**Background**

Children of about ten like to build a machine and then see it work. We want a kit for a solar-powered toy bulldozer that runs on light alone, with no battery to buy or charge. It has to look like a working machine, blade and exhausts included, and it should show how light becomes motion. We plan 60,000 kits a year.

**Goals**

- It drives itself in full sun on a smooth floor at 20 m/min or more.
- The supply is rated 2 V and 0.2 W in full sun.
- The blade's edge rises and falls by at least 6 mm, unaided, while the toy drives.
- The blade copes with scraps of paper or foam of up to 5 g resting on its edge.
- The solar panel can be aimed on any heading and tipped at least 15° to either side, and it stays where it is set.
- A child who keeps turning the panel must not twist its wires off.

**Constraints**

- Size, with the panel straight and level: at most 180 mm long, 85 mm wide and 70 mm high.
- Mass: at most 120 g.
- The child builds it with one small cross-head screwdriver. There is no soldering and no glue, and the wires cannot be connected the wrong way round.
- It withstands a finger pressing down with 10 N on the blade's edge or the panel's corner, or lifting an exhaust's end with 10 N, and a thumb pushing a wheel sideways with 45 N.
- The panel's turning joint withstands the 0.34 N·m torque test of EN 71-1.
- It is used on dry floors and paths, where there is dust, fluff and some grit.

The designer's answer:

**What 0.2 W can move**

The supply sets the scale of everything, so I start there. Four silicon cells in series give about 2 V. At 14.4 x 26 mm each they cover 1,500 mm², which catches about 1.5 W in full sun, so 0.2 W asks for 13% efficiency. That is a bought module of 62 x 28 x 2.5 mm.

At 100 g the toy weighs 0.98 N. If rolling takes 4% of that, the drag is 0.04 N. Pushing a 5 g scrap adds 0.025 N at a friction of 0.5. A low-current can motor of the 300 size should give 0.2 mN·m at 2,300 rpm on half the module's current. On 29 mm tyres without gears that speed would be 210 m/min, so 20 m/min allows a reduction of up to 10.5.

I take 9:1. The speed is 2,300 / 9 = 256 rpm, or 23 m/min. At 80% efficiency the axle gets 0.2 x 9 x 0.8 = 1.4 mN·m, which is 0.10 N at the tyres. At the module's full current the motor gives 0.55 mN·m and the tyres 0.27 N.

One gear pair would need a 10-tooth pinion and a 90-tooth wheel. At module 0.5 that wheel is 45 mm across, larger than the tyres. Two stages of 10 to 30 teeth fit, with both centre distances at 10 mm. Module 0.4 would be smaller still, but it leaves a ring of only 0.56 mm between the 2 mm motor shaft and the pinion's tooth roots. Module 0.5 leaves 0.95 mm.

The motor lies across the body, 18.7 mm ahead of the rear axle, so all the shafts are parallel. Set lengthwise it would need a right-angle stage. The gears are acetal, which runs on steel without oil.

**A blade that works off the floor**

The blade must move by itself, and the motor sits at the tail. A second gear train to the nose would have to reach 83 mm from the motor to the blade's pivot and take a share of a small torque. The front wheels already turn, because the floor turns them. So I press an eccentric cam on the front axle and let it push down a tail behind the blade's pivot. The blade's own weight brings it back.

The axle lies 14 mm behind the pivot and 2 mm above it. A throw of 1.85 mm then swings the blade from 5° up to 10° down. The lip is 30 mm ahead of the pivot, so it travels almost 8 mm, four times a second. With 5 g on the lip and about 0.5 mN·m for the blade's own weight, the cam sees at most 2.0 / 12.2 = 0.16 N. That costs 0.16 x 1.85 / 14.5 = 0.02 N at the tyres. The drag now totals about 0.09 N against 0.10 N, which is close. If the motor slows under load, its torque rises toward the stall figure.

A 10 N finger on the lip, with the body held down, puts 138 N·mm into each arm just ahead of its eye. The arm is about 2.5 mm thick and 3.7 mm high there, so the stress is near 25 MPa. The cam holds the tail bar with 300 / 12.2 = 25 N midway between the arms, which are 29.4 mm apart, and bends it to about 35 MPa. ABS yields at about 40 MPa.

**Aiming the panel without losing its wires**

A turning post in the roof gives the heading. A plain dog against a fixed stop would protect the leads, but with 30° taken by each of them it allows only 300°, and some headings are lost. So I put a loose ring between them. The rod's dog travels 300° round to the ring's key, then pushes the key 65° along a keyway in the socket. That makes 365° between stops. Under 0.34 N·m the dog presses on the key with 0.34 / 0.005 = 68 N. The faces overlap by about 4.4 mm², which gives 16 MPa.

For the tip I can choose the panel's long axis or its short one. At 15° about the short axis the nose, 42 mm out, drops 11 mm. About the long axis the edge is 22.6 mm out and drops 6 mm. The short axis would make the panel stand about 5 mm taller for the same clearance, and would double a finger's lever, so I use the long one. Stops allow 20°, where the edge still passes a little over 1 mm above the roof's crest on any heading.

On both axes a washer seats on the end of a stub, and that fixes the squeeze of a rubber ring at a fifth of its 1.5 mm cord. Once the washer seats, driving the screw harder squeezes the ring no further.

A 10 N finger on the panel's rear corner acts 44 mm behind the swivel. The two lugs stand 14.5 mm apart, so the rear stub carries 32 N and the front one 22 N. At 4 and 3 mm diameter both bend at about 12 MPa. The corner is also 18 mm off the tilt axis, so the panel tips against its stop, which loads the front stub further.

The two panel leads pass through the frame's floor, loop behind the tail as slack for the swivel, and end in a keyed plug. Its socket sits in the tail, already soldered to the motor's leads, so polarity is settled before the child opens the box.

**Wheels and a body that close from above**

At 60,000 kits a year I injection mould every plastic piece. Body, blade, pipes and hubs are ABS, mostly with 1.2 mm walls. The gears, cam and stop ring are acetal, and the tyres are TPE. The axles are 2 mm steel wire, headed to form a collar and a thicker seat for the gear or the cam.

The lower body is a tray whose axle slots, motor saddle and gear-pin seats all open upward, so the child lays the parts in. Ball bearings would add parts for running loads below 1 N. Plain 2.2 mm slots will do.

A 45 N thumb on a rear wheel must not reach the gears. Gusseted outriggers therefore end 0.25 mm from each rear hub's boss. The boss has a ring face of about 10 mm². Even on half of it the pressure is 9 MPa.

The exhaust pipes are there for looks, but a child will pull on them. A 10 N lift at 35 mm gives 350 N·mm at the root. On a 5.4 mm section that is 23 MPa, and about 35 MPa at the inside of the tight bend.

Hubs, cam, axle gear and pinion are pressed on at the factory, which also sticks the motor's foam pad into its cover. The child then works in this order:

1. Lay in the rear wheels, the compound gear on its pin, the motor and the socket, and screw down the motor cover.
2. Lay in the blade on its shaft, then the front wheels over its tail.
3. Fit the pipes, a rubber ring, the stop ring and the support rod to the upper body.
4. Close the body with five screws from below.
5. Put the other rubber ring on the rod, slide on the panel, drive its screw and push in the plug.

All eleven screws are 2 mm cross-head. Service runs the same way backwards.

**Check against the brief**

- Speed: 23 m/min against 20, calculated for cells at their rated temperature. Each cell loses about 2 mV per degree as it warms, which can use up the margin, so this isn't shown yet. The motor's speed on this module, hot from the sun, has to be measured before release.
- Supply: 2 V and 0.2 W, met.
- Blade travel: almost 8 mm, met.
- 5 g on the blade: to be tested, since the margin is about a tenth. The blade never comes closer than 2.4 mm to the floor, so a flat sheet slips under it. That is the price of a lip that cannot catch on the floor.
- Aim: 365° and 20° to either side, met. How long the rubber rings hold a setting is to be tested.
- Wires: the swivel stops after one turn. Whether the leads' slack covers that turn at every tilt is to be tested.
- Size: 160 x 77 x 62 mm with the panel straight and level, met.
- Mass: 100 g against 120 g, but only as an estimate. The weights of all the pieces have still to be added up from the model.
- Finger loads: to be tested. The blade's tail bar and the pipes' bends reach about 35 MPa, close to yield. The panel's stubs with the frame on its stop, the front axle's seats and the screws' hold in the plastic are open too.
- Thumb load: the rear hub's seat is worked out above. The front hubs bear on the upper body's thin wheelhouse walls, so both ends are to be tested.
- Torque test: 16 MPa on the stop's faces, to be tested to the standard.
- Building: one screwdriver, no solder, no glue and a keyed plug, met.
- Showing how light becomes motion: the body and motor cover are translucent red, so that the turning gears show through. How clearly they do is to be judged on a moulded sample.
- Dust and grit: the gears are covered but nothing is sealed. Fluff can still reach the axle slots, to be tested.

design.py (build123d, millimetres) builds the pieces and their assembly, and ends with product, the parts list, where each made piece names the folder of its shop programs. Its other words: bodies: what moves as one, the first standing still; joins: how the copies of a body hold; joints: a tree, each at 0 in the pose drawn; holds_by: the pair that keeps a setting, or hand, or load; stops: copies that meet at the end of a range; couples: gears, screws, belts and cables; followers: pushed along until they touch; rolls: how it runs on the floor; cables: drawn only; order: each copy with the way it comes from, and how far; show: about six seconds of the product at work; along: threaded on before the wire is fixed; pushed: stays until it is moved on; yearly: how many are made in a year; spec: the ratings, loads, sizes and flows of such a product; drives: what moves each axis; tools: tool points with their payload. Part 1 of 2:

FILE: design.py
"""Solar toy bulldozer kit. The blade points to -X; the origin lies on the floor, midway between the axles."""
import functools
import math

from build123d import *


# ---- Mouldings and screws
WALL = 1.2
DRAFT = 2  # outer skins
RIB_DRAFT = 0.6  # ribs, bosses and bores
LEAN, RIB_LEAN = math.tan(math.radians(DRAFT)), math.tan(math.radians(RIB_DRAFT))
SCREW_D, LONG_SCREW, SHORT_SCREW = 2, 10, 6  # cross-head tapping screws
PILOT_D, CLEAR_D, BOSS_D = 1.6, 2.3, 4.4  # for the 2 mm screws
PILOT_DEPTH = LONG_SCREW - WALL + 0.7
FAR = 120  # beyond every piece

# ---- Wheels and axles
AXLE_X, TYRE_R, TYRE_W, TYRE_EDGE = 44, 14.5, 10, 1.2
AXLE_Z = TYRE_R
FRONT_Y, REAR_Y = 33, 38.5  # outer faces of the wheels
ROD_D, SEAT_D, PIN_SEAT_D = 2, 2.2, 2.1  # steel wire, its running seat, and the seat of a pin that stands still
PRESS = 0.03  # bores lie this far under the size before knurling, which adds another 0.2; the knurls are drawn plain
BAND_D, BAND_L, UPSET_D, UPSET_L = 2.4, 4.5, 3.2, 0.8  # headed seat and collar for gear and cam, whose bores pass clear over the hubs' knurls
HUB_R, RIM_R, RIM_INNER_R, FLANGE_T = 9.5, 9, 7.9, 1
DISH_R, DISH_DEPTH, CAP_R = 5, 1.3, 1.8
SPOKES, WINDOW_TIP_R, WINDOW_BASE_R, WINDOW_W = 8, 5.3, 7.6, 4.3
SCALLOP_DEPTH, SCALLOP_ANGLE = 1.7, 20  # the bevel round each window
NUT_CIRCLE_R, NUT_D = 3.7, 1.1
HUB_BOSS_L, HUB_FLOOR = 10.6, 3  # from the outer face to the boss's end and to the bore's floor
TYRE_STRETCH = 0.3  # its bore is 3% smaller than the rim
TYRE_BORE_R = RIM_R - TYRE_STRETCH
TYRE_WALL = 1.8  # round the groove in its inner side
FRONT_AXLE_L, REAR_AXLE_L, KNURL_L = 2 * (FRONT_Y - HUB_FLOOR), 2 * (REAR_Y - HUB_FLOOR), 6
END_PLAY = 0.25  # at each rear hub's boss

# ---- Upper body. Rows: x, half width at the foot, height, and how far the edge rounds across and down
SKIRT_Z, SEAM_Z, CROWN = 7, 12.5, 0.5
SPLAY = 0.0006  # sections lean inward by this for each mm from the middle, which drafts nose and tail
HOOD = [(-58.5, 18.5, 14.5, 2.5, 2.5), (-57.5, 20, 19.5, 3, 3), (-55.5, 21, 24.5, 3.5, 3.5), (-52.5, 21, 29, 4, 4), (-49, 20, 33, 3.5, 3),
        (-45, 18, 36, 2.5, 2), (-40, 16, 38.5, 2.5, 1.5), (-33, 14.5, 40.5, 2.5, 1.5), (-22, 14, 42, 2.5, 1.5), (0, 14, 42.5, 2.5, 1.5),
        (22, 14, 42.5, 2.5, 1.5), (33, 14, 41.5, 2.5, 1.5), (38, 14, 40, 2.5, 1.5), (45, 13.5, 35.5, 3, 2), (49.5, 12.5, 31, 3, 2), (51.5, 11.5, 24, 3, 2)]
SHOULDER = [(-42.5, 18.5, 28, 4, 4), (-40, 18.5, 34, 4.5, 4), (-34, 18.5, 38, 5, 4), (-25, 18.5, 39.5, 5.5, 4.5), (-10, 18.5, 40.5, 5.5, 4.5),
            (15, 18.5, 40.5, 5.5, 4.5), (33, 18.5, 39.5, 5.5, 4.5), (39, 18.5, 37.5, 5, 4), (44, 18.5, 33, 4.5, 4), (46, 18.5, 27, 4, 4)]
POD = [(-40, 23, 26, 6, 5), (-35, 23, 31, 7, 5.5), (-27, 23, 35, 8, 6.5), (-15, 23, 36.5, 8, 7), (5, 23, 37.5, 8, 7), (25, 23, 37, 8, 7),
       (40, 23, 34.5, 8, 7), (47, 23, 31.5, 7, 6), (51, 22.5, 28.5, 6, 5), (53.5, 21, 24.5, 5, 4), (55, 18, 19, 4, 3)]
# Fender rows: y, and the radius about the axle
FRONT_FENDER = [(14, 13.5), (16.5, 16.7), (19, 18.5), (22, 19.4), (27, 19.4), (29.3, 18.8), (30.3, 17.8)]
REAR_FENDER = [(14, 16.5), (17, 18.5), (21, 19.2), (26, 19.2), (31, 19.2), (33.3, 18.7), (34.3, 17.8)]
ARCH_R, FENDER_LIP, LIP_ROUND, LEG_ANGLE = 16.6, 6.5, 6, 8
BLISTER_Z, BLISTER_BLEND = 38, 2  # the teardrop on the roof: its axis, and the blend round its foot; its rows are x and radius
BLISTER = [(-30.5, 0), (-28, 3.7), (-22, 6), (-10, 7.3), (10, 7.7), (26, 7.3), (35, 4.5), (38, 0)]
FLANK_X, FLANK_Y, BELT_Z = 36, 23.4, 29.5
VALLEY_Z = 30  # the bottom of the valley where hood, shoulders and front fenders meet
SILL_Y, SILL_Z, SILL_BEAD = 25.5, 12, 0.6
BOARD, BOARD_RIM = [(-27, 30), (0, 30.5), (27, 35)], 0.6  # the running board's bowed edge, and how high its rim stands
RIB_X, RIB_Y, RIB_PITCH, RIB_COUNT, RIB_R, RIB_TOP = -21.5, 22.7, 6, 8, 1.6, 20
COLUMN_PLACE, COLUMN_Y, COLUMN_R, COLUMN_Z = 6, 23, 4, 30.5  # the pipe's column takes the place of a rib
COLUMN_X = RIB_X + COLUMN_PLACE * RIB_PITCH
HOUSE_X, HOUSE_Y, HOUSE_T = 25.5, 20.4, 1.5  # wheelhouse walls, which bear on the axles
BODY_SCREWS = [(-32, -12, 28.5), (-32, 12, 28.5), (-2, 0, 34.5), (39, -15.8, 24), (39, 15.8, 24)]  # where boss meets well

# ---- The leads' keyed plug, 2 pins at 2 mm, and its socket in the tail
JACK_X, JACK_Y, JACK_Z = 53.6, -12, 19.5  # the socket's mouth, middle and underside
JACK_L, JACK_W, JACK_H, JACK_EAR, JACK_PLAY = 6.6, 6, 4.5, 1.2, 0.15
PLUG_IN, PLUG_OUT, PLUG_W, PLUG_H, PLUG_KEY = 4.2, 2.5, 4.6, 2.6, (1.2, 0.5)
POLE_D, POLE_PITCH, POLE_TAIL = 0.6, 2, 2.5
NOTCH_W, NOTCH_Z = JACK_W + 2 * JACK_PLAY, JACK_Z + JACK_H + 0.1

# ---- Lower body
FLOOR_Z = 4.5
TUB_TOP = [(-58, 19.2), (-52, 21.2), (51, 21.2), (55.2, 17.5)]
TUB_FOOT = [(-53.5, 17.5), (-49, 20.9), (48.5, 20.9), (52, 17.2)]
EAR_L, EAR_Z = 9, AXLE_Z + SEAT_D / 2  # slotted ears on the rim place the axles; the upper body only closes the slots
OUTRIGGER_Y, OUTRIGGER_W = REAR_Y - HUB_BOSS_L - END_PLAY, 5.6  # the rear ears reach out to the hubs and take their side thrust
BULKHEAD_X = JACK_X - JACK_L - JACK_PLAY  # the back of the cross wall that braces them, and that backs the socket
WELL_D, WELL_BORE = 6.7, 4.3

# ---- Blade and its cam
PIVOT_X, PIVOT_Z = -58, SEAM_Z
BUMPER_R, BUMPER_Y = 3.5, 19.5
BLADE_Y, BLADE_FOOT, BLADE_BACK, BLADE_WALL = 26.8, 7, -64.7, 1.5
BLADE_TOP = [(-88, 9.2), (-76, 15), (-64.5, 17.8)]  # the crowned face, from the lip back
BLADE_LIP = [(-88, 8), (-84.5, BLADE_FOOT)]
DIMPLE_XS, DIMPLE_PITCH, DIMPLE_COUNT, DIMPLE_R, DIMPLE_L, DIMPLE_DEPTH = (-76.2, -72.2, -68.2), 8.4, 6, 2, 3, 0.55
ARM_Y, ARM_T, ARM_H, ARM_EYE_R, ARM_PLAY = 14.7, 2.6, 3.7, 2.5, 0.3
SHAFT_L, BLADE_RIB_T = 36, 0.9  # the pivot's shaft, and the ribs that carry the arms on under the blade
CAM_R, CAM_THROW, CAM_W, CAM_PHASE = 4.2, 1.85, 3, -20
TAIL_X, BLADE_LIFT = (-49, -41), 8  # the bar under the cam, and the lift by hand at which it lies flat on the body's floor
TAIL_Z = AXLE_Z + CAM_THROW * math.sin(math.radians(CAM_PHASE)) - CAM_R
CAM_REACH, CAM_RISE = math.hypot(AXLE_X + PIVOT_X, AXLE_Z - PIVOT_Z), math.atan2(AXLE_Z - PIVOT_Z, -AXLE_X - PIVOT_X)
BLADE_DROP = math.degrees(math.asin((CAM_R - CAM_THROW + TAIL_Z - PIVOT_Z) / CAM_REACH) - CAM_RISE)  # at the cam's lowest point

# ---- Side pipes
PIPE_R, MOUTH_R, PIPE_BEND, PIPE_RISE, PIPE_L, PIPE_SPLAY = 2.7, 3.3, 6, 6.7, 37, 5
PIPE_WALL, SPIGOT_L, PEG_X, PEG_D, PEG_Z = 1.2, 5, 26, 2.4, 1

# ---- Drive: a 300-size can motor and two spur stages
MOTOR_D, MOTOR_L, MOTOR_CAP, MOTOR_TAGS, MOTOR_TAG_X = 24.4, 12.3, 2.5, 2.5, 8
MOTOR_BOSS_D, MOTOR_BOSS_H, MOTOR_SHAFT_L, MOTOR_HOLE_X = 6, 1.2, 8, 8.5
MODULE, PINION_TEETH, WHEEL_TEETH, SHIFT, BACKLASH = 0.5, 10, 30, 0.3, 0.15
STAGE = WHEEL_TEETH / PINION_TEETH
CENTRES, IDLER_ANGLE = MODULE * (PINION_TEETH + WHEEL_TEETH) / 2, 30
IDLER_X, DECK_Z = AXLE_X - CENTRES * math.cos(math.radians(IDLER_ANGLE)), AXLE_Z + CENTRES * math.sin(math.radians(IDLER_ANGLE))
MOTOR_X, MOTOR_Y, MOTOR_PLAY = IDLER_X - CENTRES, 0.8, 0.15  # the can's front face, and the play behind it
GEAR_Y, GEAR_ROOM, GEAR_PLAY = MOTOR_Y + 0.1 + WALL, 7.5, 0.25  # between the gearbox walls
GEAR_L, GEAR_W, GEAR_HUB_D, BAND_HUB_D = GEAR_ROOM - 2 * GEAR_PLAY, 2.2, 3.8, 4.4
GEAR_GAP, IDLER_WHEEL_AT = 0.9, 1  # beside the pinion and the axle gear, so that no end play lets them rub; where the idler's wheel begins on its hub
PINION_Y, AXLE_GEAR_Y = GEAR_Y + GEAR_GAP, GEAR_Y + GEAR_PLAY + IDLER_WHEEL_AT + GEAR_W + GEAR_GAP
PINION_W = MOTOR_Y + MOTOR_SHAFT_L - PINION_Y  # it is pressed on flush with the shaft's end
PINION_BORE = 1.91  # across the eight flats of its bore, which crush on the motor's plain shaft
PIN_L, PIN_BOSS_W, PIN_BOSS_T, IDLER_BORE = 10.5, 4.2, 2.8, 2.15
PAD_T, PAD_W, PAD_ARC, PAD_GAP = 2, 7, 64, 1.4  # the foam pad that keeps the can from turning, squeezed by 30%
SADDLE_Y, CRADLE_R = MOTOR_Y - 9.5, MOTOR_D / 2 + PAD_GAP
COVER_SCREWS, COVER_EAR_T, COVER_EAR_W = [(6, -3.5), (48.5, -3.5)], WALL, 6.5
HOOD_X, HOOD_Z = (20.3, 52), 29  # the cover over the gears

# ---- Swivel and tilt
SWIVEL_X, TILT_Z, TURRET_R, TURRET_Z = 26, 51, 7.5, 47.4
POST_D, COLLAR_D, POST_TOP, STUB_D, POST_PLAY = 7.5, 12.3, 47.8, 4, 0.3
SOCKET_Z, RING_CORD, RING_GAP, WASHER_T = 39, 1.5, 1.2, 0.5  # on both axes a washer seats on a stub, and so squeezes a friction ring by a fifth
# A dog on the rod pushes a loose ring's key along a keyway in the socket: a full turn, and then a stop that spares the leads.
# The ring only goes in with its key in the keyway, and dog and key end in ridges, so that neither can land on the other.
SWIVEL_STOPS, DOG_ARC, DOG_PLAY, RIDGE_ANGLE = (-45, 320), 30, 0.3, 40
STOP_BORE_R, STOP_R, STOP_WEB, STOP_H, KEY_R = POST_D / 2 + 0.2, COLLAR_D / 2 - 0.05, 2, 6.6, 7.2
STOP_TRAVEL = SWIVEL_STOPS[1] - SWIVEL_STOPS[0] - (360 - 2 * DOG_ARC)
KEY_ANGLE, KEYWAY_R = SWIVEL_STOPS[0] - DOG_ARC, KEY_R + 0.2  # the key at the first stop
# The frame tips about its long axis, where its rails clear roof and pipes on every heading. Its two lugs slide on to two stubs of the rod.
TILT_STOP, STOP_LAND, WING_T, WING_H = 20, (4, 11), 3, 2
LUG_T, LUG_WALL, LUG_PLAY, LUG_GAP, GUIDE_D, HEAD_R = 2.2, 1.3, 0.2, 0.4, 3, 3.5
GUIDE_X, STUB_X = -2.9, 11.6  # the lugs' front faces, from the swivel's axis
LUG_TRAVEL = LUG_T + 0.5
HEAD_X = (GUIDE_X + LUG_T + LUG_TRAVEL + 0.5, STUB_X - RING_GAP)
WEB_END_Z = 3.4  # where the lugs' webs meet the pocket's walls
ROD_FOOT = SOCKET_Z - WALL - TILT_Z

# ---- Panel frame and module, measured from the tilt axis
FRAME_Z, FRAME_TOP, FRAME_WALL, FRAME_BEAD = 4, 9.8, 1.2, 0.3
BEZEL_L, BEZEL_W, BEZEL_Z = 67.5, 35, 10.2
FRAME_NOSE, FRAME_BAR, FRAME_HORN, FRAME_Y = -41.5, 37.5, 46, 22.3
RAIL_ROUND, NOSE_ROUND, HORN_W = 3.4, 7.5, 8.6
LEDGE_X, LEDGE_Z = (-31, 36), 7.6  # the step along each rail
MODULE_L, MODULE_W, MODULE_T, MODULE_Z, MODULE_PLAY = 62, 28, 2.5, 6.9, 0.2
CELLS, CELL_PITCH, CELL_W, LINES, LINE_PITCH, LINE_W = 4, 14.4, 26, 5, 2.4, 0.25
CLIP_XS, CLIP_W, CLIP_T, CLIP_SLIT, CLIP_BARB, CLIP_RAMP = (-24.5, -15.5, 15.5, 24.5), 2.5, 0.9, 1.1, 0.65, 1.2
CLIP_ROOT, CLIP_WINDOW, CLIP_WALL = 3, 1.3, 1  # each clip rises from a well below the floor: 6.8 long, it bends 0.45 at a strain of 1.3%
BEARER_Y, LEAD_SLOT = 10, (-15, -6.7, 10, 5.6)  # ribs under the module; x, y, length and width of the way out for leads and plug
LEAD_D, LEAD_Y, LEAD_BEND = 0.8, -13, 5
SOLDER_X, SOLDER_PITCH, SOLDER_PAD_D = -3, 4, 3  # pads on the module's back
POTTING_X, POTTING = -10, (3, 5, 1.4)  # the bead of epoxy that holds the leads to the module
POCKET_X, POCKET_Y, POCKET_Z = MODULE_L / 2 + MODULE_PLAY, MODULE_W / 2 + MODULE_PLAY, FRAME_Z + FRAME_WALL
BARB_Z = MODULE_Z + MODULE_T + MODULE_PLAY

UP, DOWN = (Align.CENTER, Align.CENTER, Align.MIN), (Align.CENTER, Align.CENTER, Align.MAX)
SIDES = (-1, 1)
LENGTHWISE = Rot(0, 90, 0)  # lays Z along the vehicle


# ================================================================ Shapes that several pieces use
def turned(points, axis=Axis.Z, plane=Plane.XZ, rounds=()):
    """A profile turned about an axis; rounds are (corner, radius)."""
    with BuildPart() as solid:
        with BuildSketch(plane) as profile:
            Polygon(*points, align=None)
            for corner, radius in rounds:
                fillet(profile.vertices().sort_by_distance(corner)[0], radius)
        revolve(axis=axis)
    return solid.part


def post(x, y, tip, root, d):
    """A round boss or core pin of diameter d at its tip, drafted toward its root."""
    return Pos(x, y) * turned([(0, tip), (d / 2, tip), (d / 2 + abs(root - tip) * RIB_LEAN, root), (0, root)])


def pilot(x, y, mouth, floor):
    """A blind hole for a tapping screw, with a lead-in."""
    r, neck = PILOT_D / 2 - 0.05, mouth + math.copysign(0.5, floor - mouth)
    return Pos(x, y) * turned([(0, floor), (r, floor), (r + abs(floor - neck) * RIB_LEAN, neck), (SCREW_D / 2 + 0.05, mouth), (0, mouth)])


def sector(inner, outer, arc, z0, z1, taper=0):
    """A stretch of a ring about Z, with its middle on +X; taper narrows it toward z1."""
    with BuildPart() as solid:
        with BuildSketch(Plane.XY.offset(z0)):
            Circle(outer)
            Circle(inner, mode=Mode.SUBTRACT)
            Polygon((0, 0), *[tuple(Vector(FAR, 0).rotate(Axis.Z, k * arc / 2))[:2] for k in (-1, 0, 1)], align=None, mode=Mode.INTERSECT)
        extrude(amount=z1 - z0, taper=taper)
    return solid.part


def rib(x0, x1, y0, y1, tip, root, lean=RIB_LEAN):
    """A wall or block of these sizes at its tip, drafted toward its root."""
    with BuildPart() as solid:
        for z, grow in ((tip, 0), (root, 2 * abs(root - tip) * lean)):
            with BuildSketch(Plane.XY.offset(z)):
                with Locations(((x0 + x1) / 2, (y0 + y1) / 2)):
                    Rectangle(abs(x1 - x0) + grow, abs(y1 - y0) + grow)
        loft(ruled=True)
    return solid.part


def across(points, y0, y1):
    """A side profile (x, z), drawn out from y0 to y1."""
    with BuildPart() as solid:
        with BuildSketch(Plane.XZ.offset(-y0)):
            Polygon(*points, align=None)
        extrude(amount=y1 - y0, dir=(0, 1, 0))
    return solid.part


def along(points, x0, x1):
    """A cross section (y, z), drawn out from x0 to x1."""
    with BuildPart() as solid:
        with BuildSketch(Plane.YZ.offset(x0)):
            Polygon(*points, align=None)
        extrude(amount=x1 - x0, dir=(1, 0, 0))
    return solid.part


def bar(x, z, d, y0, y1):
    """A cylinder that lies across the vehicle."""
    return Solid.make_cylinder(d / 2, abs(y1 - y0), Plane((x, min(y0, y1), z), x_dir=(1, 0, 1), z_dir=(0, 1, 0)))


def both_sides(half):
    return [*half, *[(-a, b) for a, b in half[::-1]]]


def evened(rows, count):
    """Rows at even steps, on curves that pass through the given ones and never overshoot them."""
    steps = [math.dist(a[:3], b[:3]) for a, b in zip(rows, rows[1:])]
    rates = [[(v - u) / h for u, v in zip(a, b)] for a, b, h in zip(rows, rows[1:], steps)]
    slopes = [rates[0], *([2 * p * q / (p + q) if p * q > 0 else 0 for p, q in zip(a, b)] for a, b in zip(rates, rates[1:])), rates[-1]]
    out = []
    for i in range(count):
        s, k = i * sum(steps) / (count - 1), 0
        while k < len(steps) - 1 and s > steps[k]:
            s, k = s - steps[k], k + 1
        t, h = s / steps[k], steps[k]
        out.append([(1 + 2 * t) * (1 - t) ** 2 * a + t * (1 - t) ** 2 * h * p + t * t * (3 - 2 * t) * b + t * t * (t - 1) * h * q
                    for a, b, p, q in zip(rows[k], rows[k + 1], slopes[k], slopes[k + 1])])
    return out


def with_trend(rows):
    """Each row, with the step from the row before it to the row after it."""
    return [(row, [b - a for a, b in zip(rows[max(k - 1, 0)], rows[min(k + 1, len(rows) - 1)])]) for k, row in enumerate(rows)]


# ================================================================ Upper body
def hull_section(x, foot, top, round_y, round_z, base):
    """Two drafted walls, two round edges and a crowned top."""
    flat = foot - (top - SKIRT_Z) * LEAN - round_y
    knee = top - CROWN - 2 * CROWN * round_y / flat
    at = lambda y, z: Vector(x * (1 + SPLAY * (top - z)), y, z)
    wall = lambda side, z: at(side * (foot - (z - SKIRT_Z) * LEAN), z)
    return Wire([Edge.make_line(wall(-1, base), wall(-1, knee - round_z)),
                 Edge.make_bezier(wall(-1, knee - round_z), wall(-1, knee), at(-flat, top - CROWN)),
                 Edge.make_bezier(at(-flat, top - CROWN), at(0, top + CROWN), at(flat, top - CROWN)),
                 Edge.make_bezier(at(flat, top - CROWN), wall(1, knee), wall(1, knee - round_z)),
                 Edge.make_line(wall(1, knee - round_z), wall(1, base)),
                 Edge.make_line(wall(1, base), wall(-1, base))])


def hull(rows, wall=0):
    """A body lofted along X; with a wall, the room inside it."""
    sections = []
    for (x, foot, top, round_y, round_z), (dx, dy, dz, *_) in with_trend(evened(rows, 22)):
        run = math.hypot(dx, dz)
        sections.append(hull_section(x + wall * dz / run, foot - wall * math.hypot(1, dy / run), top - wall * dx / run,
                                     round_y - wall / 2, round_z - wall / 2, SKIRT_Z - 2 - wall))
    return Solid.make_loft(sections)


def gate(y, r, lean):
    """An arch about the axle, on splayed legs that reach down to the floor."""
    leg = math.radians(LEG_ANGLE)
    at = lambda x, z: Vector(x, y + (TYRE_R - z) * lean, z)
    x, z = r * math.cos(leg), r * math.sin(leg)
    foot = x + (z + AXLE_Z) * math.tan(leg)
    return Wire([Edge.make_line(at(foot, -AXLE_Z), at(x, z)), Edge.make_three_point_arc(at(x, z), at(0, r), at(-x, z)),
                 Edge.make_line(at(-x, z), at(-foot, -AXLE_Z)), Edge.make_line(at(-foot, -AXLE_Z), at(foot, -AXLE_Z))])


def lip_plane(wall=0):
    return Plane((wall - FENDER_LIP, 0, ARCH_R), x_dir=(0, 1, 0), z_dir=(1, 0, -1.5 * LEAN))


def lip_corner(y, wall):
    """What is taken off a fender's outer corner to round it."""
    x, y, r = wall - FENDER_LIP, y - wall, LIP_ROUND - wall
    with BuildPart() as corner:
        with BuildSketch(Plane.XY.offset(ARCH_R - 4)):
            with Locations((x + r - 0.3, y - r + 0.1)):
                Rectangle(2 * r, 2 * r, align=(Align.MAX, Align.MIN))
                Circle(r + 0.1, mode=Mode.SUBTRACT)
        extrude(amount=9, taper=-DRAFT)
    return corner.part


def fender(rows, wall=0):
    """A fender about its axle, open toward -X; with a wall, the room under it."""
    sections = [gate(y + wall * dr / math.hypot(dy, dr), r - wall * dy / math.hypot(dy, dr), LEAN) for (y, r), (dy, dr) in with_trend(evened(rows, 10))]
    return Solid.make_loft(sections).split(lip_plane(wall)) - lip_corner(rows[-1][0], wall)


def at_wheels(front, rear):
    far_side = [Pos(-AXLE_X, 0, AXLE_Z) * front, Pos(AXLE_X, 0, AXLE_Z) * rear.mirror(Plane.YZ)]
    return far_side + [shape.mirror(Plane.XZ) for shape in far_side]


def blister(wall=0):
    rows = [(BLISTER[0][0] + 1.5 * wall, 0), *[(x, r - 1.1 * wall) for x, r in BLISTER[1:-1] if r > 3.5 * wall], (BLISTER[-1][0] - 1.5 * wall, 0)]
    with BuildPart() as solid:
        with BuildSketch(Plane.XY.offset(BLISTER_Z)):
            with BuildLine():
                Spline(*rows)
                Line(rows[0], rows[-1])
            make_face()
        revolve(axis=Axis((0, 0, BLISTER_Z), (1, 0, 0)))
    return Pos(0, 0, BLISTER_Z) * Rot(-90, 0, 0) * Pos(0, 0, -BLISTER_Z) * solid.part


def bumper(wall=0):
    """The round bar across the nose that houses the blade's shaft."""
    r, y = BUMPER_R - wall, BUMPER_Y - wall
    solid = turned([(0, -y), (r, -y), (r, y), (0, y)], rounds=[((r, side * y), r / 2) for side in SIDES])
    return Pos(PIVOT_X, 0, PIVOT_Z) * Rot(90, 0, 0) * Rot(0, 0, 180) * solid


def arm_slots(tip, root):
    """The ways for the blade's arms through the nose."""
    half, grow = ARM_T / 2 + ARM_PLAY, abs(root - tip) * LEAN
    return [along([(y - half, tip), (y + half, tip), (y + half + grow, root), (y - half - grow, root)], -FAR, PIVOT_X + 4) for y in (-ARM_Y, ARM_Y)]


def shaft_bearers(root):
    """Ribs beside each arm, which hold the blade's shaft in the seam."""
    return [rib(PIVOT_X - 2.6, PIVOT_X + 2.6, side * (ARM_Y - 3), side * (BUMPER_Y + 3), SEAM_Z, root) for side in SIDES]


def shaft_seat():
    return bar(PIVOT_X, PIVOT_Z, PIN_SEAT_D, -SHAFT_L / 2 - 0.2, SHAFT_L / 2 + 0.2)


def ear_notches():
    """Room for the lower body's ears. The flat top of each notch bears on the axle."""
    return [rib(end * AXLE_X - EAR_L / 2 - 0.4, end * AXLE_X + EAR_L / 2 + 0.4, -HOUSE_Y - 2, HOUSE_Y + 2, EAR_Z, AXLE_Z - 1) for end in SIDES]


def at_keyway(outer, spare, z0, z1, taper):
    """A stretch of a ring round the swivel's keyway, longer by spare at each end."""
    return Rot(0, 0, KEY_ANGLE + STOP_TRAVEL / 2) * sector(STOP_R - 1, outer, STOP_TRAVEL + DOG_ARC + 2 * spare, z0, z1, taper)


def running_board(side):
    """A bowed plate with a raised rim."""
    edge = [(x, side * y) for x, y in BOARD]
    with BuildPart() as board:
        for inset, z0, z1, mode in ((0, SKIRT_Z - 0.5, SKIRT_Z + WALL + BOARD_RIM, Mode.ADD), (WALL, SKIRT_Z + WALL, SILL_Z, Mode.SUBTRACT)):
            with BuildSketch(Plane.XY.offset(z0)):
                with BuildLine():
                    arc = ThreePointArc(*[(x, y - side * inset) for x, y in edge])
                    Polyline(arc @ 1, (edge[-1][0], side * HOUSE_Y), (edge[0][0], side * HOUSE_Y), arc @ 0)
                make_face()
            extrude(amount=z1 - z0, dir=(0, 0, 1), mode=mode)
    return board.part


def pipe_place(side):
    return Pos(COLUMN_X, side * COLUMN_Y, COLUMN_Z) * Rot(0, 0, side * PIPE_SPLAY)


@functools.cache
def upper_skin():
    flank = lambda z: FLANK_Y - (z - SKIRT_Z) * LEAN
    flute = turned([(0, SKIRT_Z - 1), (RIB_R + 0.4, SKIRT_Z - 1), (RIB_R, RIB_TOP), (0, RIB_TOP)], rounds=[((RIB_R, RIB_TOP), RIB_R - 0.2)])
    column = turned([(0, SKIRT_Z - 1), (COLUMN_R + 0.5, SKIRT_Z - 1), (COLUMN_R, COLUMN_Z), (0, COLUMN_Z)], rounds=[((COLUMN_R, COLUMN_Z), 0.8)])
    turret = turned([(0, SOCKET_Z), (TURRET_R + 0.2, SOCKET_Z), (TURRET_R, TURRET_Z), (0, TURRET_Z)], rounds=[((TURRET_R, TURRET_Z), 0.5)])
    turret += at_keyway(KEYWAY_R + WALL + 0.1, 10, SOCKET_Z, TURRET_Z, RIB_DRAFT)
    bead_y, bead_z = SILL_Y + SILL_BEAD, SKIRT_Z + WALL + SILL_BEAD
    with BuildPart() as flanks:
        add(along(both_sides([(bead_y, SKIRT_Z - 1), (bead_y, bead_z - 0.3), (bead_y - 0.3, bead_z), (SILL_Y - 0.3, bead_z), (flank(SILL_Z), SILL_Z),
                              (flank(BELT_Z), BELT_Z), (flank(BELT_Z) - 3, BELT_Z + 0.3)]), -FLANK_X, FLANK_X))
        add([running_board(side) for side in SIDES])
        add([Pos(RIB_X + k * RIB_PITCH, side * RIB_Y) * Rot(0, 0, -side * 90) * flute for k in range(RIB_COUNT) if k != COLUMN_PLACE for side in SIDES])
        add([Pos(COLUMN_X, side * COLUMN_Y) * Rot(0, 0, -side * 90) * column for side in SIDES])
    with BuildPart() as skin:
        add(hull(HOOD))
        add(blister())
        fillet(skin.faces().filter_by(GeomType.REVOLUTION).edges().sort_by(SortBy.LENGTH)[-1], BLISTER_BLEND)
        add([hull(SHOULDER), hull(POD), bumper(), Pos(SWIVEL_X, 0) * turret])
        add([flanks.part, *at_wheels(fender(FRONT_FENDER), fender(REAR_FENDER))])
    return skin.part


@functools.cache
def upper_openings():
    """All that lies below the shell's lower edge: the seam, the wheel arches, the arms' slots and the socket's notch."""
    arch = lambda y: Solid.extrude(Face(gate(y, ARCH_R, 0)), (0, FAR, 0)).split(lip_plane())
    half = NOTCH_W / 2
    with BuildPart() as openings:
        add(across(both_sides([(FAR, -FAR), (FAR, SEAM_Z), (AXLE_X + 2, SEAM_Z), (AXLE_X - 3, SKIRT_Z)]), -FAR, FAR))
        add(at_wheels(arch(HOUSE_Y + HOUSE_T / 2), arch(HOUSE_Y + 0.1)))  # the rear arches go right through the tail's wall, which ends blunt
        add(arm_slots(PIVOT_Z + BUMPER_R + 0.5, SEAM_Z - 1))
        add(along([(JACK_Y - half, NOTCH_Z), (JACK_Y + half, NOTCH_Z), (JACK_Y + half + 0.4, SEAM_Z - 1), (JACK_Y - half - 0.4, SEAM_Z - 1)], AXLE_X + 7, FAR))
    return openings.part


@functools.cache
def upper_hollow():
    """The room under the shell, less the walls and bosses that hang in it."""
    top = TURRET_Z + 2
    with BuildPart() as room:
        add(hull(HOOD, WALL))
        add([hull(SHOULDER, WALL), hull(POD, WALL), blister(WALL), bumper(WALL)])
        add([along(both_sides([(SILL_Y - 1.5, SKIRT_Z - 1), (SILL_Y - 1.5, SKIRT_Z + 0.6), (HOUSE_Y, SILL_Z + 1.5)]), -FLANK_X, FLANK_X),
             rib(-AXLE_X - 1.5, -FLANK_X + 1, -SHOULDER[0][1], SHOULDER[0][1], VALLEY_Z - WALL, SKIRT_Z - 1, LEAN),  # a flat land, one wall under the valley
             *[post(COLUMN_X, side * COLUMN_Y, COLUMN_Z - SPIGOT_L, SKIRT_Z - 1, 2 * (COLUMN_R - WALL)) for side in SIDES],
             *at_wheels(fender(FRONT_FENDER, WALL), fender(REAR_FENDER, WALL))])
        add(shaft_bearers(BELT_Z), mode=Mode.SUBTRACT)
        add(upper_openings())
        add([*[rib(end * HOUSE_X, end * (AXLE_X + FENDER_LIP + 2), side * HOUSE_Y, side * (HOUSE_Y + HOUSE_T), AXLE_Z, top) for end in SIDES for side in SIDES],
             *[post(x, y, z, top, BOSS_D) for x, y, z in BODY_SCREWS],
             *[post(COLUMN_X, side * COLUMN_Y, COLUMN_Z - SPIGOT_L - WALL, top, 2 * COLUMN_R + 0.6) for side in SIDES],
             post(SWIVEL_X, 0, SOCKET_Z - WALL, top, COLLAR_D + 2 * WALL),
             Pos(SWIVEL_X, 0) * at_keyway(KEYWAY_R + WALL, 9, SOCKET_Z - WALL, top, -RIB_DRAFT)], mode=Mode.SUBTRACT)
        add([*[pilot(x, y, z, z + PILOT_DEPTH) for x, y, z in BODY_SCREWS], *ear_notches(), shaft_seat()])
    return room.part


def upper_sockets():
    """Holes that open upward: for the support rod, and for each pipe's spigot and peg."""
    bore, stub, floor = (COLLAR_D + POST_PLAY) / 2, (STUB_D + POST_PLAY) / 2, SOCKET_Z - WALL
    swivel = turned([(0, floor), (stub, floor), (stub, SOCKET_Z), (bore - 0.05, SOCKET_Z), (bore + 0.02, TURRET_Z - 0.3), (bore + 0.62, TURRET_Z + 0.3), (0, TURRET_Z + 0.3)])
    swivel += at_keyway(KEYWAY_R, 0, SOCKET_Z, TURRET_Z + 0.3, -RIB_DRAFT)
    seat, scoop = PIPE_R + 0.1, PIPE_R + 0.35
    spigot = turned([(0, -SPIGOT_L - WALL), (CLEAR_D / 2, -SPIGOT_L - WALL), (CLEAR_D / 2, -SPIGOT_L), (seat, -SPIGOT_L), (seat + 0.05, -0.3),
                     (scoop, 0), (scoop + 0.6, PIPE_RISE), (0, PIPE_RISE)])
    peg = post(PEG_X, 0, PEG_Z - 0.5, PIPE_RISE, PEG_D + 0.4)
    return [Pos(SWIVEL_X, 0) * swivel, *[pipe_place(side) * hole for side in SIDES for hole in (spigot, peg)]]


def make_upper_body():
    with BuildPart() as body:
        add(upper_skin())
        add(upper_hollow(), mode=Mode.SUBTRACT)
        add(upper_sockets(), mode=Mode.SUBTRACT)
    return body.part


# ================================================================ Lower body and motor cover
def tub(wall=0):
    """The tray under the body; with a wall, the room in it."""
    rise = wall / (SEAM_Z - FLOOR_Z)
    foot = [(a + (c - a) * rise, b + (d - b) * rise) for (a, b), (c, d) in zip(TUB_FOOT, TUB_TOP)]
    with BuildPart() as solid:
        for z, half in ((FLOOR_Z + wall, foot), (SEAM_Z, TUB_TOP)):
            half = [(x - math.copysign(wall * (1.15 if k in (0, 3) else 0.5), x), y - wall * (0.6 if k in (0, 3) else 1)) for k, (x, y) in enumerate(half)]
            with BuildSketch(Plane.XY.offset(z)) as plan:
                Polygon(*[(x, -y) for x, y in half], *half[::-1], align=None)
                fillet(plan.vertices(), 3 - wall)
        loft(ruled=True)
    return solid.part


def lower_room():
    with BuildPart() as room:
        add([tub(WALL), bumper(WALL)])
        add(shaft_bearers(FLOOR_Z), mode=Mode.SUBTRACT)
        add(arm_slots(PIVOT_Z - BUMPER_R - 0.4, SEAM_Z + 1))
        add(shaft_seat())
    return room.part


def lower_wells():
    """Holes that open downward: the screw wells, and the cores of the cover's bosses."""
    wells = []
    for x, y, z in BODY_SCREWS:
        mouth = WELL_BORE / 2 + (z - FLOOR_Z) * RIB_LEAN
        wells.append(Pos(x, y) * turned([(0, FLOOR_Z), (mouth, FLOOR_Z), (WELL_BORE / 2, z - WALL), (CLEAR_D / 2, z - WALL), (CLEAR_D / 2, z), (0, z)]))
    return wells + [post(x, y, DECK_Z - SHORT_SCREW - WALL, FLOOR_Z, CLEAR_D) for x, y in COVER_SCREWS]


def drive_seats():
    """What the gearbox's two halves close on: the motor's can and boss, and the gear pin."""
    return [bar(MOTOR_X, DECK_Z, MOTOR_D + 0.2, SADDLE_Y - 1, SADDLE_Y + WALL + 1), bar(MOTOR_X, DECK_Z, MOTOR_BOSS_D + 0.1, MOTOR_Y - 1, GEAR_Y + 1),
            bar(IDLER_X, DECK_Z, PIN_SEAT_D, MOTOR_Y - 1, MOTOR_Y + PIN_L + 0.3)]


def pin_boss(tip, root):
    """Thickens the gearbox's outer wall round the end of the gear pin."""
    outer = GEAR_Y + GEAR_ROOM
    return rib(IDLER_X - PIN_BOSS_W / 2, IDLER_X + PIN_BOSS_W / 2, outer + WALL / 2, outer + PIN_BOSS_T, tip, root)


def outrigger(side):
    """It reaches from a rear ear out to the hub's boss, on a gusset."""
    root, tip = side * (TUB_TOP[1][1] - WALL / 2), side * OUTRIGGER_Y
    with BuildPart() as arm:
        add(along([(root, SEAM_Z), (tip, SEAM_Z), (tip, SEAM_Z - 0.6), (root, FLOOR_Z + WALL)], 0, FAR))
        add(rib(AXLE_X - WALL / 2, AXLE_X + WALL / 2, -FAR, FAR, FLOOR_Z, SEAM_Z), mode=Mode.INTERSECT)
        add(rib(AXLE_X - OUTRIGGER_W / 2, AXLE_X + OUTRIGGER_W / 2, root, tip - side * 0.03, EAR_Z, SEAM_Z))
    return arm.part


def jack_cradle():
    """Two cheeks on the cross wall, with slots for the socket's ears, and the tongue and buttress on which it lies."""
    floor, tail, top = FLOOR_Z + WALL / 2, TUB_TOP[3][0], JACK_Z + JACK_H - 1
    inner, outer, wall = NOTCH_W / 2, NOTCH_W / 2 + WALL, BULKHEAD_X - WALL
    with BuildPart() as cradle:
        add(rib(wall, BULKHEAD_X, -outer, outer, top, floor))
        add([rib(wall, JACK_X - 2.4, side * inner, side * outer, top, floor) for side in SIDES])
        add([rib(BULKHEAD_X, BULKHEAD_X + JACK_EAR + 2 * JACK_PLAY, -outer - 1, outer + 1, JACK_Z, top + 1),
             rib(wall - 1, BULKHEAD_X + 1, -POLE_PITCH, POLE_PITCH, JACK_Z + 1, top + 1)], mode=Mode.SUBTRACT)
        add(along([(-inner, top - 0.5), (inner, top - 0.5), (inner + 0.4, top), (-inner - 0.4, top)], BULKHEAD_X, JACK_X), mode=Mode.SUBTRACT)  # lead-in
        add(rib(tail - WALL, tail - 0.2, 0.2 - inner, inner - 0.2, JACK_Z, SEAM_Z))
        add(rib(wall + 0.5, tail - WALL / 2, -0.5, 0.5, JACK_Z, floor) &
            across([(wall, floor), (TUB_FOOT[3][0] - WALL / 2, floor), (tail - WALL / 2, SEAM_Z), (tail - WALL / 2, JACK_Z), (wall, JACK_Z)], -FAR, FAR))
    return Pos(0, JACK_Y) * cradle.part


def make_lower_body():
    floor, rim, behind = FLOOR_Z + WALL / 2, TUB_TOP[1][1], MOTOR_Y - MOTOR_L - MOTOR_PLAY
    front, back, outer, rear = MOTOR_X - CRADLE_R - WALL, MOTOR_X + CRADLE_R + WALL, GEAR_Y + GEAR_ROOM, BULKHEAD_X + 1.5
    hub_way, hub_end = BAND_HUB_D / 2 + 0.4, AXLE_GEAR_Y + BAND_L + GEAR_GAP
    with BuildPart() as gearbox:
        add([rib(front, rear, GEAR_Y - WALL + 0.05, GEAR_Y - 0.05, DECK_Z, floor),
             rib(IDLER_X - 5, rear, outer + 0.05, outer + WALL, DECK_Z, floor), pin_boss(DECK_Z, floor),
             rib(front, back, SADDLE_Y, SADDLE_Y + WALL, DECK_Z, floor),
             rib(front, front + WALL, SADDLE_Y, GEAR_Y - 0.05, DECK_Z, floor),
             rib(back - WALL, back, SADDLE_Y, GEAR_Y - 0.05, DECK_Z, floor),
             *[rib(MOTOR_X + side * 2.5, MOTOR_X + side * 3.5, behind, behind - 6, SEAM_Z, floor) for side in SIDES],  # stops behind the can
             *[rib(BULKHEAD_X - WALL, BULKHEAD_X, y0, y1, EAR_Z, floor) for y0, y1 in ((0.7 - rim, GEAR_Y - WALL / 2), (outer + WALL / 2, rim - 0.7))],  # cross wall
             rib(BULKHEAD_X - WALL / 2, AXLE_X + hub_way + WALL, outer + WALL / 2, hub_end + WALL, EAR_Z, floor)])  # backs it where the axle gear's hub passes
        add([*drive_seats(), along([(behind, SEAM_Z - 1), (behind, SEAM_Z), (behind - 0.6, SEAM_Z)], front, back)], mode=Mode.SUBTRACT)
        add([rib(AXLE_X - 1.35, AXLE_X + 1.35, MOTOR_Y - 1, GEAR_Y + 1, AXLE_Z - 1.4, DECK_Z + 1),  # axle and gear hub pass these walls freely
             rib(AXLE_X - hub_way, AXLE_X + hub_way, outer - 1, hub_end, AXLE_Z - hub_way, DECK_Z + 1)], mode=Mode.SUBTRACT)
    with BuildPart() as body:
        add([tub(), bumper()])
        split(bisect_by=Plane.XY.offset(SEAM_Z), keep=Keep.BOTTOM)
        add(lower_room(), mode=Mode.SUBTRACT)
        add([gearbox.part, jack_cradle()])
        add([rib(end * AXLE_X - EAR_L / 2, end * AXLE_X + EAR_L / 2, side * (rim - WALL + 0.05), side * (rim - 0.1), EAR_Z, SEAM_Z) for end in SIDES for side in SIDES])
        add([outrigger(side) for side in SIDES])
        with BuildSketch(Plane.XZ):  # axle slots, with a lead-in
            with Locations(*[(end * AXLE_X, AXLE_Z) for end in SIDES]):
                Circle(SEAT_D / 2)
                Polygon(*both_sides([(SEAT_D / 2, 0), (SEAT_D / 2, 0.8), (SEAT_D / 2 + 0.5, 1.3)]), align=None)
        extrude(amount=OUTRIGGER_Y + 1, both=True, mode=Mode.SUBTRACT)
        add([post(x, y, z + 0.8, floor, WELL_D) for x, y, z in BODY_SCREWS])
        add([rib(x - 1, x + 1, y, math.copysign(rim - 0.7, y), SEAM_Z - 0.5, floor) for x, y, z in BODY_SCREWS if x > 0])  # webs to the side walls
        add(rib(IDLER_X + PIN_BOSS_W / 2 - WALL, IDLER_X + PIN_BOSS_W / 2, outer + 2, BODY_SCREWS[-1][1] - 1, DECK_Z - 0.5, floor))  # and to the gear pin's boss
        add([Pos(x, y, z) * Solid.make_cone(BOSS_D / 2 + 0.15, BOSS_D / 2 + 0.5, 1) for x, y, z in BODY_SCREWS], mode=Mode.SUBTRACT)  # cups that centre the upper body's bosses
        add([post(x, y, DECK_Z, floor, BOSS_D) for x, y in COVER_SCREWS])
        add([pilot(x, y, DECK_Z, DECK_Z - SHORT_SCREW) for x, y in COVER_SCREWS], mode=Mode.SUBTRACT)
        add(lower_wells(), mode=Mode.SUBTRACT)
    return body.part


def cover_dome(r, y0, y1):
    with BuildPart() as dome:
        add(bar(MOTOR_X, DECK_Z, 2 * r, y0 - 1, y1 + 1))
        add(rib(-FAR, FAR, y0 + r * RIB_LEAN, y1 - r * RIB_LEAN, DECK_Z + r + 1, DECK_Z), mode=Mode.INTERSECT)
    return dome.part


def cover_hood(wall, y0, y1):
    (x0, x1), top = (HOOD_X[0] + wall, HOOD_X[1] - wall), HOOD_Z - wall
    with BuildPart() as hood:
        with BuildSketch(Plane.XZ) as side:
            Polygon((x0, DECK_Z), (x1, DECK_Z), (x1 - 0.2, DECK_Z + 3.5 - wall / 2), (IDLER_X + 6 - wall / 3, top), (x0 + 0.3, top), align=None)
            fillet(side.vertices().filter_by_position(Axis.Y, DECK_Z + 1, FAR), 3 - wall)
        extrude(amount=FAR, both=True)
        add(rib(-FAR, FAR, y0 + 0.1, y1 - 0.1, top + 1, DECK_Z), mode=Mode.INTERSECT)
    return hood.part


def cover_room():
    with BuildPart() as room:
        add([cover_dome(CRADLE_R, SADDLE_Y + WALL, GEAR_Y - WALL), cover_hood(WALL, GEAR_Y, GEAR_Y + GEAR_ROOM)])
        add(drive_seats())
    return room.part


def make_motor_cover():
    (x0, y), (x1, _) = COVER_SCREWS
    with BuildPart() as cover:
        with BuildSketch(Plane.XY.offset(DECK_Z)):
            with Locations(((x0 + x1) / 2, y)):
                SlotCenterToCenter(x1 - x0, COVER_EAR_W)
            with Locations(*COVER_SCREWS):
                Circle(CLEAR_D / 2, mode=Mode.SUBTRACT)
        extrude(amount=COVER_EAR_T)
        add([cover_dome(CRADLE_R + WALL, SADDLE_Y, GEAR_Y), cover_hood(0, GEAR_Y - WALL, GEAR_Y + GEAR_ROOM + WALL), pin_boss(DECK_Z + PIN_BOSS_W / 2, DECK_Z)])
        add(cover_room(), mode=Mode.SUBTRACT)
    return cover.part


# ================================================================ Gears, cam, rods and wheels
def gear_outline(teeth, shift):
    """Involute teeth of 20 degrees, one of them on +X."""
    pitch_r, pressure = MODULE * teeth / 2, math.radians(20)
    base_r, root_r, tip_r = pitch_r * math.cos(pressure), pitch_r - MODULE * (1.4 - shift), pitch_r + MODULE * min(1 + shift, 1.1)
    involute = lambda angle: math.tan(angle) - angle
    thick = MODULE * (math.pi / 2 + 2 * shift * math.tan(pressure)) - BACKLASH / 2
    half = lambda r: thick / (2 * pitch_r) + involute(pressure) - involute(math.acos(min(base_r / r, 1)))
    at = lambda r, angle: Vector(r * math.cos(angle), r * math.sin(angle))
    radii = [root_r + (tip_r - root_r) * k / 5 for k in range(6)]
    edges = []
    for k in range(teeth):
        middle, gap = 2 * math.pi * k / teeth, math.pi / teeth
        rising, falling = [at(r, middle - half(r)) for r in radii], [at(r, middle + half(r)) for r in radii[::-1]]
        edges += [Edge.make_spline(rising), Edge.make_three_point_arc(rising[-1], at(tip_r, middle), falling[0]), Edge.make_spline(falling),
                  Edge.make_three_point_arc(falling[-1], at(root_r, middle + gap), at(root_r, middle + 2 * gap - half(root_r)))]
    return Face(Wire(edges))


def bore(d, length, lead=0.25):
    """A through bore with a lead-in at each end."""
    r = d / 2
    return turned([(0, 0), (r + lead, 0), (r, lead), (r, length - lead), (r + lead, length), (0, length)])


def pinion_bore():
    """An eight-sided bore with a lead-in at each end."""
    with BuildPart() as way:
        with BuildSketch():
            RegularPolygon(PINION_BORE / 2, 8, major_radius=False)
        extrude(amount=PINION_W)
        add(bore(PINION_BORE - 0.1, PINION_W, 0.35))
    return way.part


def make_pinion():
    with BuildPart() as pinion:
        extrude(gear_outline(PINION_TEETH, SHIFT), PINION_W)
        add(pinion_bore(), mode=Mode.SUBTRACT)
    return pinion.part


def make_compound_gear():
    with BuildPart() as gear:
        extrude(Pos(0, 0, IDLER_WHEEL_AT) * gear_outline(WHEEL_TEETH, -SHIFT), GEAR_W)
        extrude(Pos(0, 0, IDLER_WHEEL_AT + GEAR_W) * gear_outline(PINION_TEETH, SHIFT), GEAR_L - IDLER_WHEEL_AT - GEAR_W)
        Cylinder(GEAR_HUB_D / 2, IDLER_WHEEL_AT, align=UP)
        add(bore(IDLER_BORE, GEAR_L), mode=Mode.SUBTRACT)
    return gear.part


def make_axle_gear():
    with BuildPart() as gear:
        extrude(gear_outline(WHEEL_TEETH, -SHIFT), GEAR_W)
        add(post(0, 0, BAND_L, GEAR_W, BAND_HUB_D))
        add(bore(BAND_D - PRESS, BAND_L), mode=Mode.SUBTRACT)
    return gear.part


def make_cam_wheel():
    with BuildPart() as cam:
        with Locations((CAM_THROW, 0)):
            Cylinder(CAM_R, CAM_W, align=UP)
        add(post(0, 0, BAND_L, CAM_W, BAND_HUB_D))
        add(bore(BAND_D - PRESS, BAND_L), mode=Mode.SUBTRACT)
    return cam.part


def headed_seat(z):
    """The half profile of a collar that ends at z, the seat beyond it."""
    return [(ROD_D / 2, z - UPSET_L), (UPSET_D / 2, z - UPSET_L), (UPSET_D / 2, z), (BAND_D / 2, z), (BAND_D / 2, z + BAND_L), (ROD_D / 2, z + BAND_L + 0.5)]


def rod_profile(length, middle=()):
    r, end, point = ROD_D / 2, length / 2, 0.3
    return [(0, -end), (r - point, -end), (r, point - end), *middle, (r, end - point), (r - point, end), (0, end)]


def steel_rod(length, middle=()):
    with BuildPart() as rod:
        with BuildSketch(Plane.XZ):
            Polygon(*rod_profile(length, middle), align=None)
        revolve(axis=Axis.Z)
    return rod.part


def make_front_axle():
    return steel_rod(FRONT_AXLE_L, headed_seat(-CAM_W / 2))  # knurled under the hubs and the cam


def make_rear_axle():
    return steel_rod(REAR_AXLE_L, headed_seat(AXLE_GEAR_Y))  # knurled under the hubs and the gear


def make_round_shaft():
    return steel_rod(SHAFT_L)


def make_gear_pin():
    return steel_rod(PIN_L)


def hub_back():
    """The hollow back of a hub, as a half profile from its boss out to its rim."""
    return [(BOSS_D / 2, -HUB_BOSS_L), (BOSS_D / 2 + 0.1, -HUB_FLOOR), (DISH_R, -DISH_DEPTH - WALL), (RIM_INNER_R - 0.1, -WALL - 0.5), (RIM_INNER_R, -TYRE_W)]


def make_hub():
    """Its outer face lies on z = 0."""
    r = (ROD_D - PRESS) / 2
    with BuildPart() as hub:
        add(turned([(0, -HUB_FLOOR), (r, -HUB_FLOOR), (r, 0.3 - HUB_BOSS_L), (r + 0.3, -HUB_BOSS_L), *hub_back(), (RIM_R - 0.3, -TYRE_W), (RIM_R - 0.05, 0.6 - TYRE_W),
                    (RIM_R + 0.05, -FLANGE_T), (HUB_R, -FLANGE_T), (HUB_R, 0), (RIM_INNER_R + 0.6, 0), (RIM_INNER_R + 0.1, -0.4), (DISH_R, -DISH_DEPTH),
                    (CAP_R, -DISH_DEPTH), (CAP_R - 0.2, -0.6), (0, -0.5)], rounds=[((HUB_R, 0), 0.4)]))
        with BuildSketch() as windows:
            with PolarLocations(0, SPOKES):
                Polygon((WINDOW_TIP_R, 0), (WINDOW_BASE_R - 0.35, -WINDOW_W / 2), (WINDOW_BASE_R + 0.1, 0), (WINDOW_BASE_R - 0.35, WINDOW_W / 2), align=None)
            fillet(windows.vertices(), 0.35)
        extrude(amount=-DISH_DEPTH - WALL - 0.1, mode=Mode.SUBTRACT)
        extrude(Pos(0, 0, -SCALLOP_DEPTH) * windows.sketch, SCALLOP_DEPTH, dir=(0, 0, 1), taper=-SCALLOP_ANGLE, mode=Mode.SUBTRACT)
        with Locations((0, 0, -DISH_DEPTH)), PolarLocations(NUT_CIRCLE_R, SPOKES, 180 / SPOKES):
            Cylinder(NUT_D / 2, 0.8, mode=Mode.SUBTRACT)
    return hub.part


def make_tyre():
    """Its outer side lies on z = 0."""
    edge, inner, outer = TYRE_R - 0.1, TYRE_BORE_R + TYRE_WALL, TYRE_R - TYRE_WALL
    with BuildPart() as tyre:
        add(turned([(TYRE_BORE_R + 0.05, -FLANGE_T), (TYRE_BORE_R - 0.05, -TYRE_W), (inner - 0.1, -TYRE_W), (inner + 0.1, -TYRE_WALL - 0.5), (outer - 0.1, -TYRE_WALL - 0.5),
                    (outer + 0.1, -TYRE_W), (edge, -TYRE_W), (TYRE_R, -TYRE_W / 2), (edge, -0.2), (outer - 0.3, -0.2), (outer - 0.6, 0), (HUB_R + 0.6, 0),
                    (HUB_R - TYRE_STRETCH, -0.4), (HUB_R - TYRE_STRETCH, -FLANGE_T)],
                   rounds=[((edge, -TYRE_W), TYRE_EDGE / 2), ((edge, -0.2), TYRE_EDGE)]))
    return tyre.part

# ================================================================ Blade and pipes
def blade_underside():
    """The side profile of the blade's lower edges, from the lip to the tail."""
    lift = math.radians(BLADE_LIFT)
    sole = [(x, PIVOT_Z + (FLOOR_Z + WALL - PIVOT_Z) / math.cos(lift) + (x - PIVOT_X) * math.tan(lift)) for x in TAIL_X]
    return [*BLADE_LIP, (BLADE_BACK, BLADE_FOOT), (BLADE_BACK + 1, PIVOT_Z - ARM_H / 2), (PIVOT_X - 2.4, PIVOT_Z - ARM_H / 2), (PIVOT_X - 1, PIVOT_Z - ARM_EYE_R),
            (PIVOT_X + 2, PIVOT_Z - ARM_EYE_R), (TAIL_X[0] - 2, TAIL_Z - 1.1), *sole]


def wedge(wall=0):
    """The blade's body; with a wall, the room under it."""
    top = [(x, z - wall * 1.08) for x, z in BLADE_TOP]
    lip = BLADE_LIP[1][0] + wall if wall else BLADE_LIP[0][0] + 0.2
    with BuildPart() as solid:
        with BuildSketch(Plane.XY.offset(BLADE_FOOT - 1)):
            with Locations(((lip + BLADE_BACK - wall) / 2, 0)):
                RectangleRounded(BLADE_BACK - wall - lip, 2 * (BLADE_Y - wall), 2.2 - wall)
        extrude(amount=14, taper=DRAFT)
        with BuildSketch(Plane.XZ):
            with BuildLine():
                ThreePointArc(*top)
                Polyline(top[-1], (top[-1][0], 0), (top[0][0], 0), top[0])
            make_face()
        extrude(amount=FAR, both=True, mode=Mode.INTERSECT)
        if not wall:
            fillet(solid.faces().sort_by(SortBy.AREA).filter_by(GeomType.CYLINDER)[-1].edges(), 0.9)
    return solid.part


def make_blade():
    underside, arc = blade_underside(), Edge.make_three_point_arc(*[(x, 0, z) for x, z in BLADE_TOP])
    root, top = BLADE_BACK - 0.8, PIVOT_Z + ARM_H / 2
    with BuildPart() as arms:
        with BuildSketch(Plane.XZ):
            Polygon((root, BLADE_FOOT), *underside[2:], (TAIL_X[1], TAIL_Z + 0.7), (TAIL_X[0], TAIL_Z + 1), (PIVOT_X + 1, PIVOT_Z + ARM_EYE_R - 0.2),
                    (PIVOT_X - 1, PIVOT_Z + ARM_EYE_R - 0.2), (PIVOT_X - 2.4, top), (root, top), align=None)
            with Locations((PIVOT_X, PIVOT_Z)):
                Circle(ARM_EYE_R - 0.05)
                Circle(SEAT_D / 2, mode=Mode.SUBTRACT)
        extrude(amount=FAR, both=True)
        add([rib(-FAR, 0, y0, y1, BLADE_FOOT - 0.5, top + 2) for y0, y1 in
             ((-FAR - 1, -ARM_Y - ARM_T / 2), (ARM_T / 2 - ARM_Y, ARM_Y - ARM_T / 2), (ARM_Y + ARM_T / 2, FAR + 1))], mode=Mode.SUBTRACT)
    centre, radius = arc.arc_center, arc.radius + DIMPLE_R - DIMPLE_DEPTH
    reach = DIMPLE_L / 2 + DIMPLE_R
    dimple = Rot(90, 0, 0) * Rot(0, 0, 90) * turned([(0, -reach), (DIMPLE_R, -reach), (DIMPLE_R, reach), (0, reach)], rounds=[((DIMPLE_R, side * reach), DIMPLE_R - 0.1) for side in SIDES])
    with BuildPart() as blade:
        add(wedge())
        add([wedge(BLADE_WALL), across([(-FAR, 0), (-FAR, underside[0][1]), *underside[:3], (0, BLADE_FOOT), (0, 0)], -FAR, FAR)], mode=Mode.SUBTRACT)
        add([Pos(x, (k - (DIMPLE_COUNT - 1) / 2) * DIMPLE_PITCH, centre.Z + math.sqrt(radius ** 2 - (x - centre.X) ** 2)) * dimple
             for x in DIMPLE_XS for k in range(DIMPLE_COUNT)], mode=Mode.SUBTRACT)
        add(arms.part)
        add([wedge(BLADE_WALL - 0.5) & rib(-FAR, 0, y - BLADE_RIB_T / 2, y + BLADE_RIB_T / 2, BLADE_FOOT + 0.5, BLADE_TOP[-1][1]) for y in (-ARM_Y, ARM_Y)])
        add(across([*underside[-2:], (TAIL_X[1], TAIL_Z), (TAIL_X[0], TAIL_Z)], -ARM_Y, ARM_Y))
    return blade.part


def pipe_bore():
    tip = PIPE_BEND - 1.5
    return Pos(0, 0, PIPE_RISE) * turned([(tip, 0), (tip, PIPE_R - PIPE_WALL - 0.3), (PIPE_L, MOUTH_R - PIPE_WALL), (PIPE_L, 0)], axis=Axis.X)


def pipe_pilot():
    return pilot(0, 0, -SPIGOT_L, PILOT_DEPTH - SPIGOT_L)


def make_side_pipe():
    """It stands on its column at z = 0 and opens toward +X."""
    start = PIPE_RISE - PIPE_BEND
    with BuildPart() as pipe:
        add(turned([(0, -SPIGOT_L), (PIPE_R - 0.3, -SPIGOT_L), (PIPE_R, 0.3 - SPIGOT_L), (PIPE_R, start), (0, start)]))
        with BuildSketch(Plane.XY.offset(start)):
            Circle(PIPE_R)
        revolve(axis=Axis((PIPE_BEND, 0, start), (0, 1, 0)), revolution_arc=90)
        with Locations((PIPE_BEND, 0, PIPE_RISE)):
            Cone(PIPE_R, MOUTH_R, PIPE_L - PIPE_BEND, rotation=(0, 90, 0), align=UP)
        fillet(pipe.faces().sort_by(Axis.X)[-1].edges(), 0.4)
        add(Pos(PEG_X, 0) * turned([(0, PEG_Z), (PEG_D / 2 - 0.3, PEG_Z), (PEG_D / 2, PEG_Z + 0.3), (PEG_D / 2, PIPE_RISE), (0, PIPE_RISE)]))
        add([pipe_bore(), pipe_pilot()], mode=Mode.SUBTRACT)
    return pipe.part


# ================================================================ Support rod, panel frame and module
def rod_pilots():
    """For the swivel's screw, in the foot, and for the tilt's, in the stub of the head."""
    depth, end = LONG_SCREW - WASHER_T + 0.6, STUB_X + LUG_T
    return [pilot(0, 0, ROD_FOOT, ROD_FOOT + depth), LENGTHWISE * pilot(0, 0, end, end - depth)]


def ridge(apex, foot):
    """A gable along +X, with its ridge at apex."""
    eaves = apex + math.copysign(3 * math.tan(math.radians(RIDGE_ANGLE)), foot - apex)
    return along([(0, apex), (3, eaves), (3, foot), (-3, foot), (-3, eaves)], 0, FAR)


def parted(x0, x1, z0, z1):
    """A block of these sizes in the rod's parting plane, drafted toward both sides."""
    reach = STOP_LAND[1] + 2
    with BuildPart() as block:
        for y in (-reach, 0, reach):
            with BuildSketch(Plane.XZ.offset(y)):
                with Locations(((x0 + x1) / 2, (z0 + z1) / 2)):
                    Rectangle(x1 - x0 - 2 * abs(y) * RIB_LEAN, z1 - z0 - 2 * abs(y) * RIB_LEAN)
        loft(ruled=True)
    return block.part


def upright(r, x0, x1):
    """A round-topped block that stands on the rod's collar, about the tilt axis. Its rear face is square, as a seat."""
    foot = POST_TOP - TILT_Z - 0.1
    with BuildPart() as block:
        with BuildSketch(Plane.YZ.offset(x1)):
            with BuildLine():
                ThreePointArc((r, 0), (0, r), (-r, 0))
                Polyline((-r, 0), (-r, foot), (r, foot), (r, 0))
            make_face()
        extrude(amount=x1 - x0, dir=(-1, 0, 0))
        add(parted(x0, x1 + 1, foot, r + 1), mode=Mode.INTERSECT)
    return block.part


def stub(d, x0, x1, lead):
    return LENGTHWISE * turned([(0, x0), (d / 2, x0), (d / 2, x1 - lead), (d / 2 - lead, x1), (0, x1)])
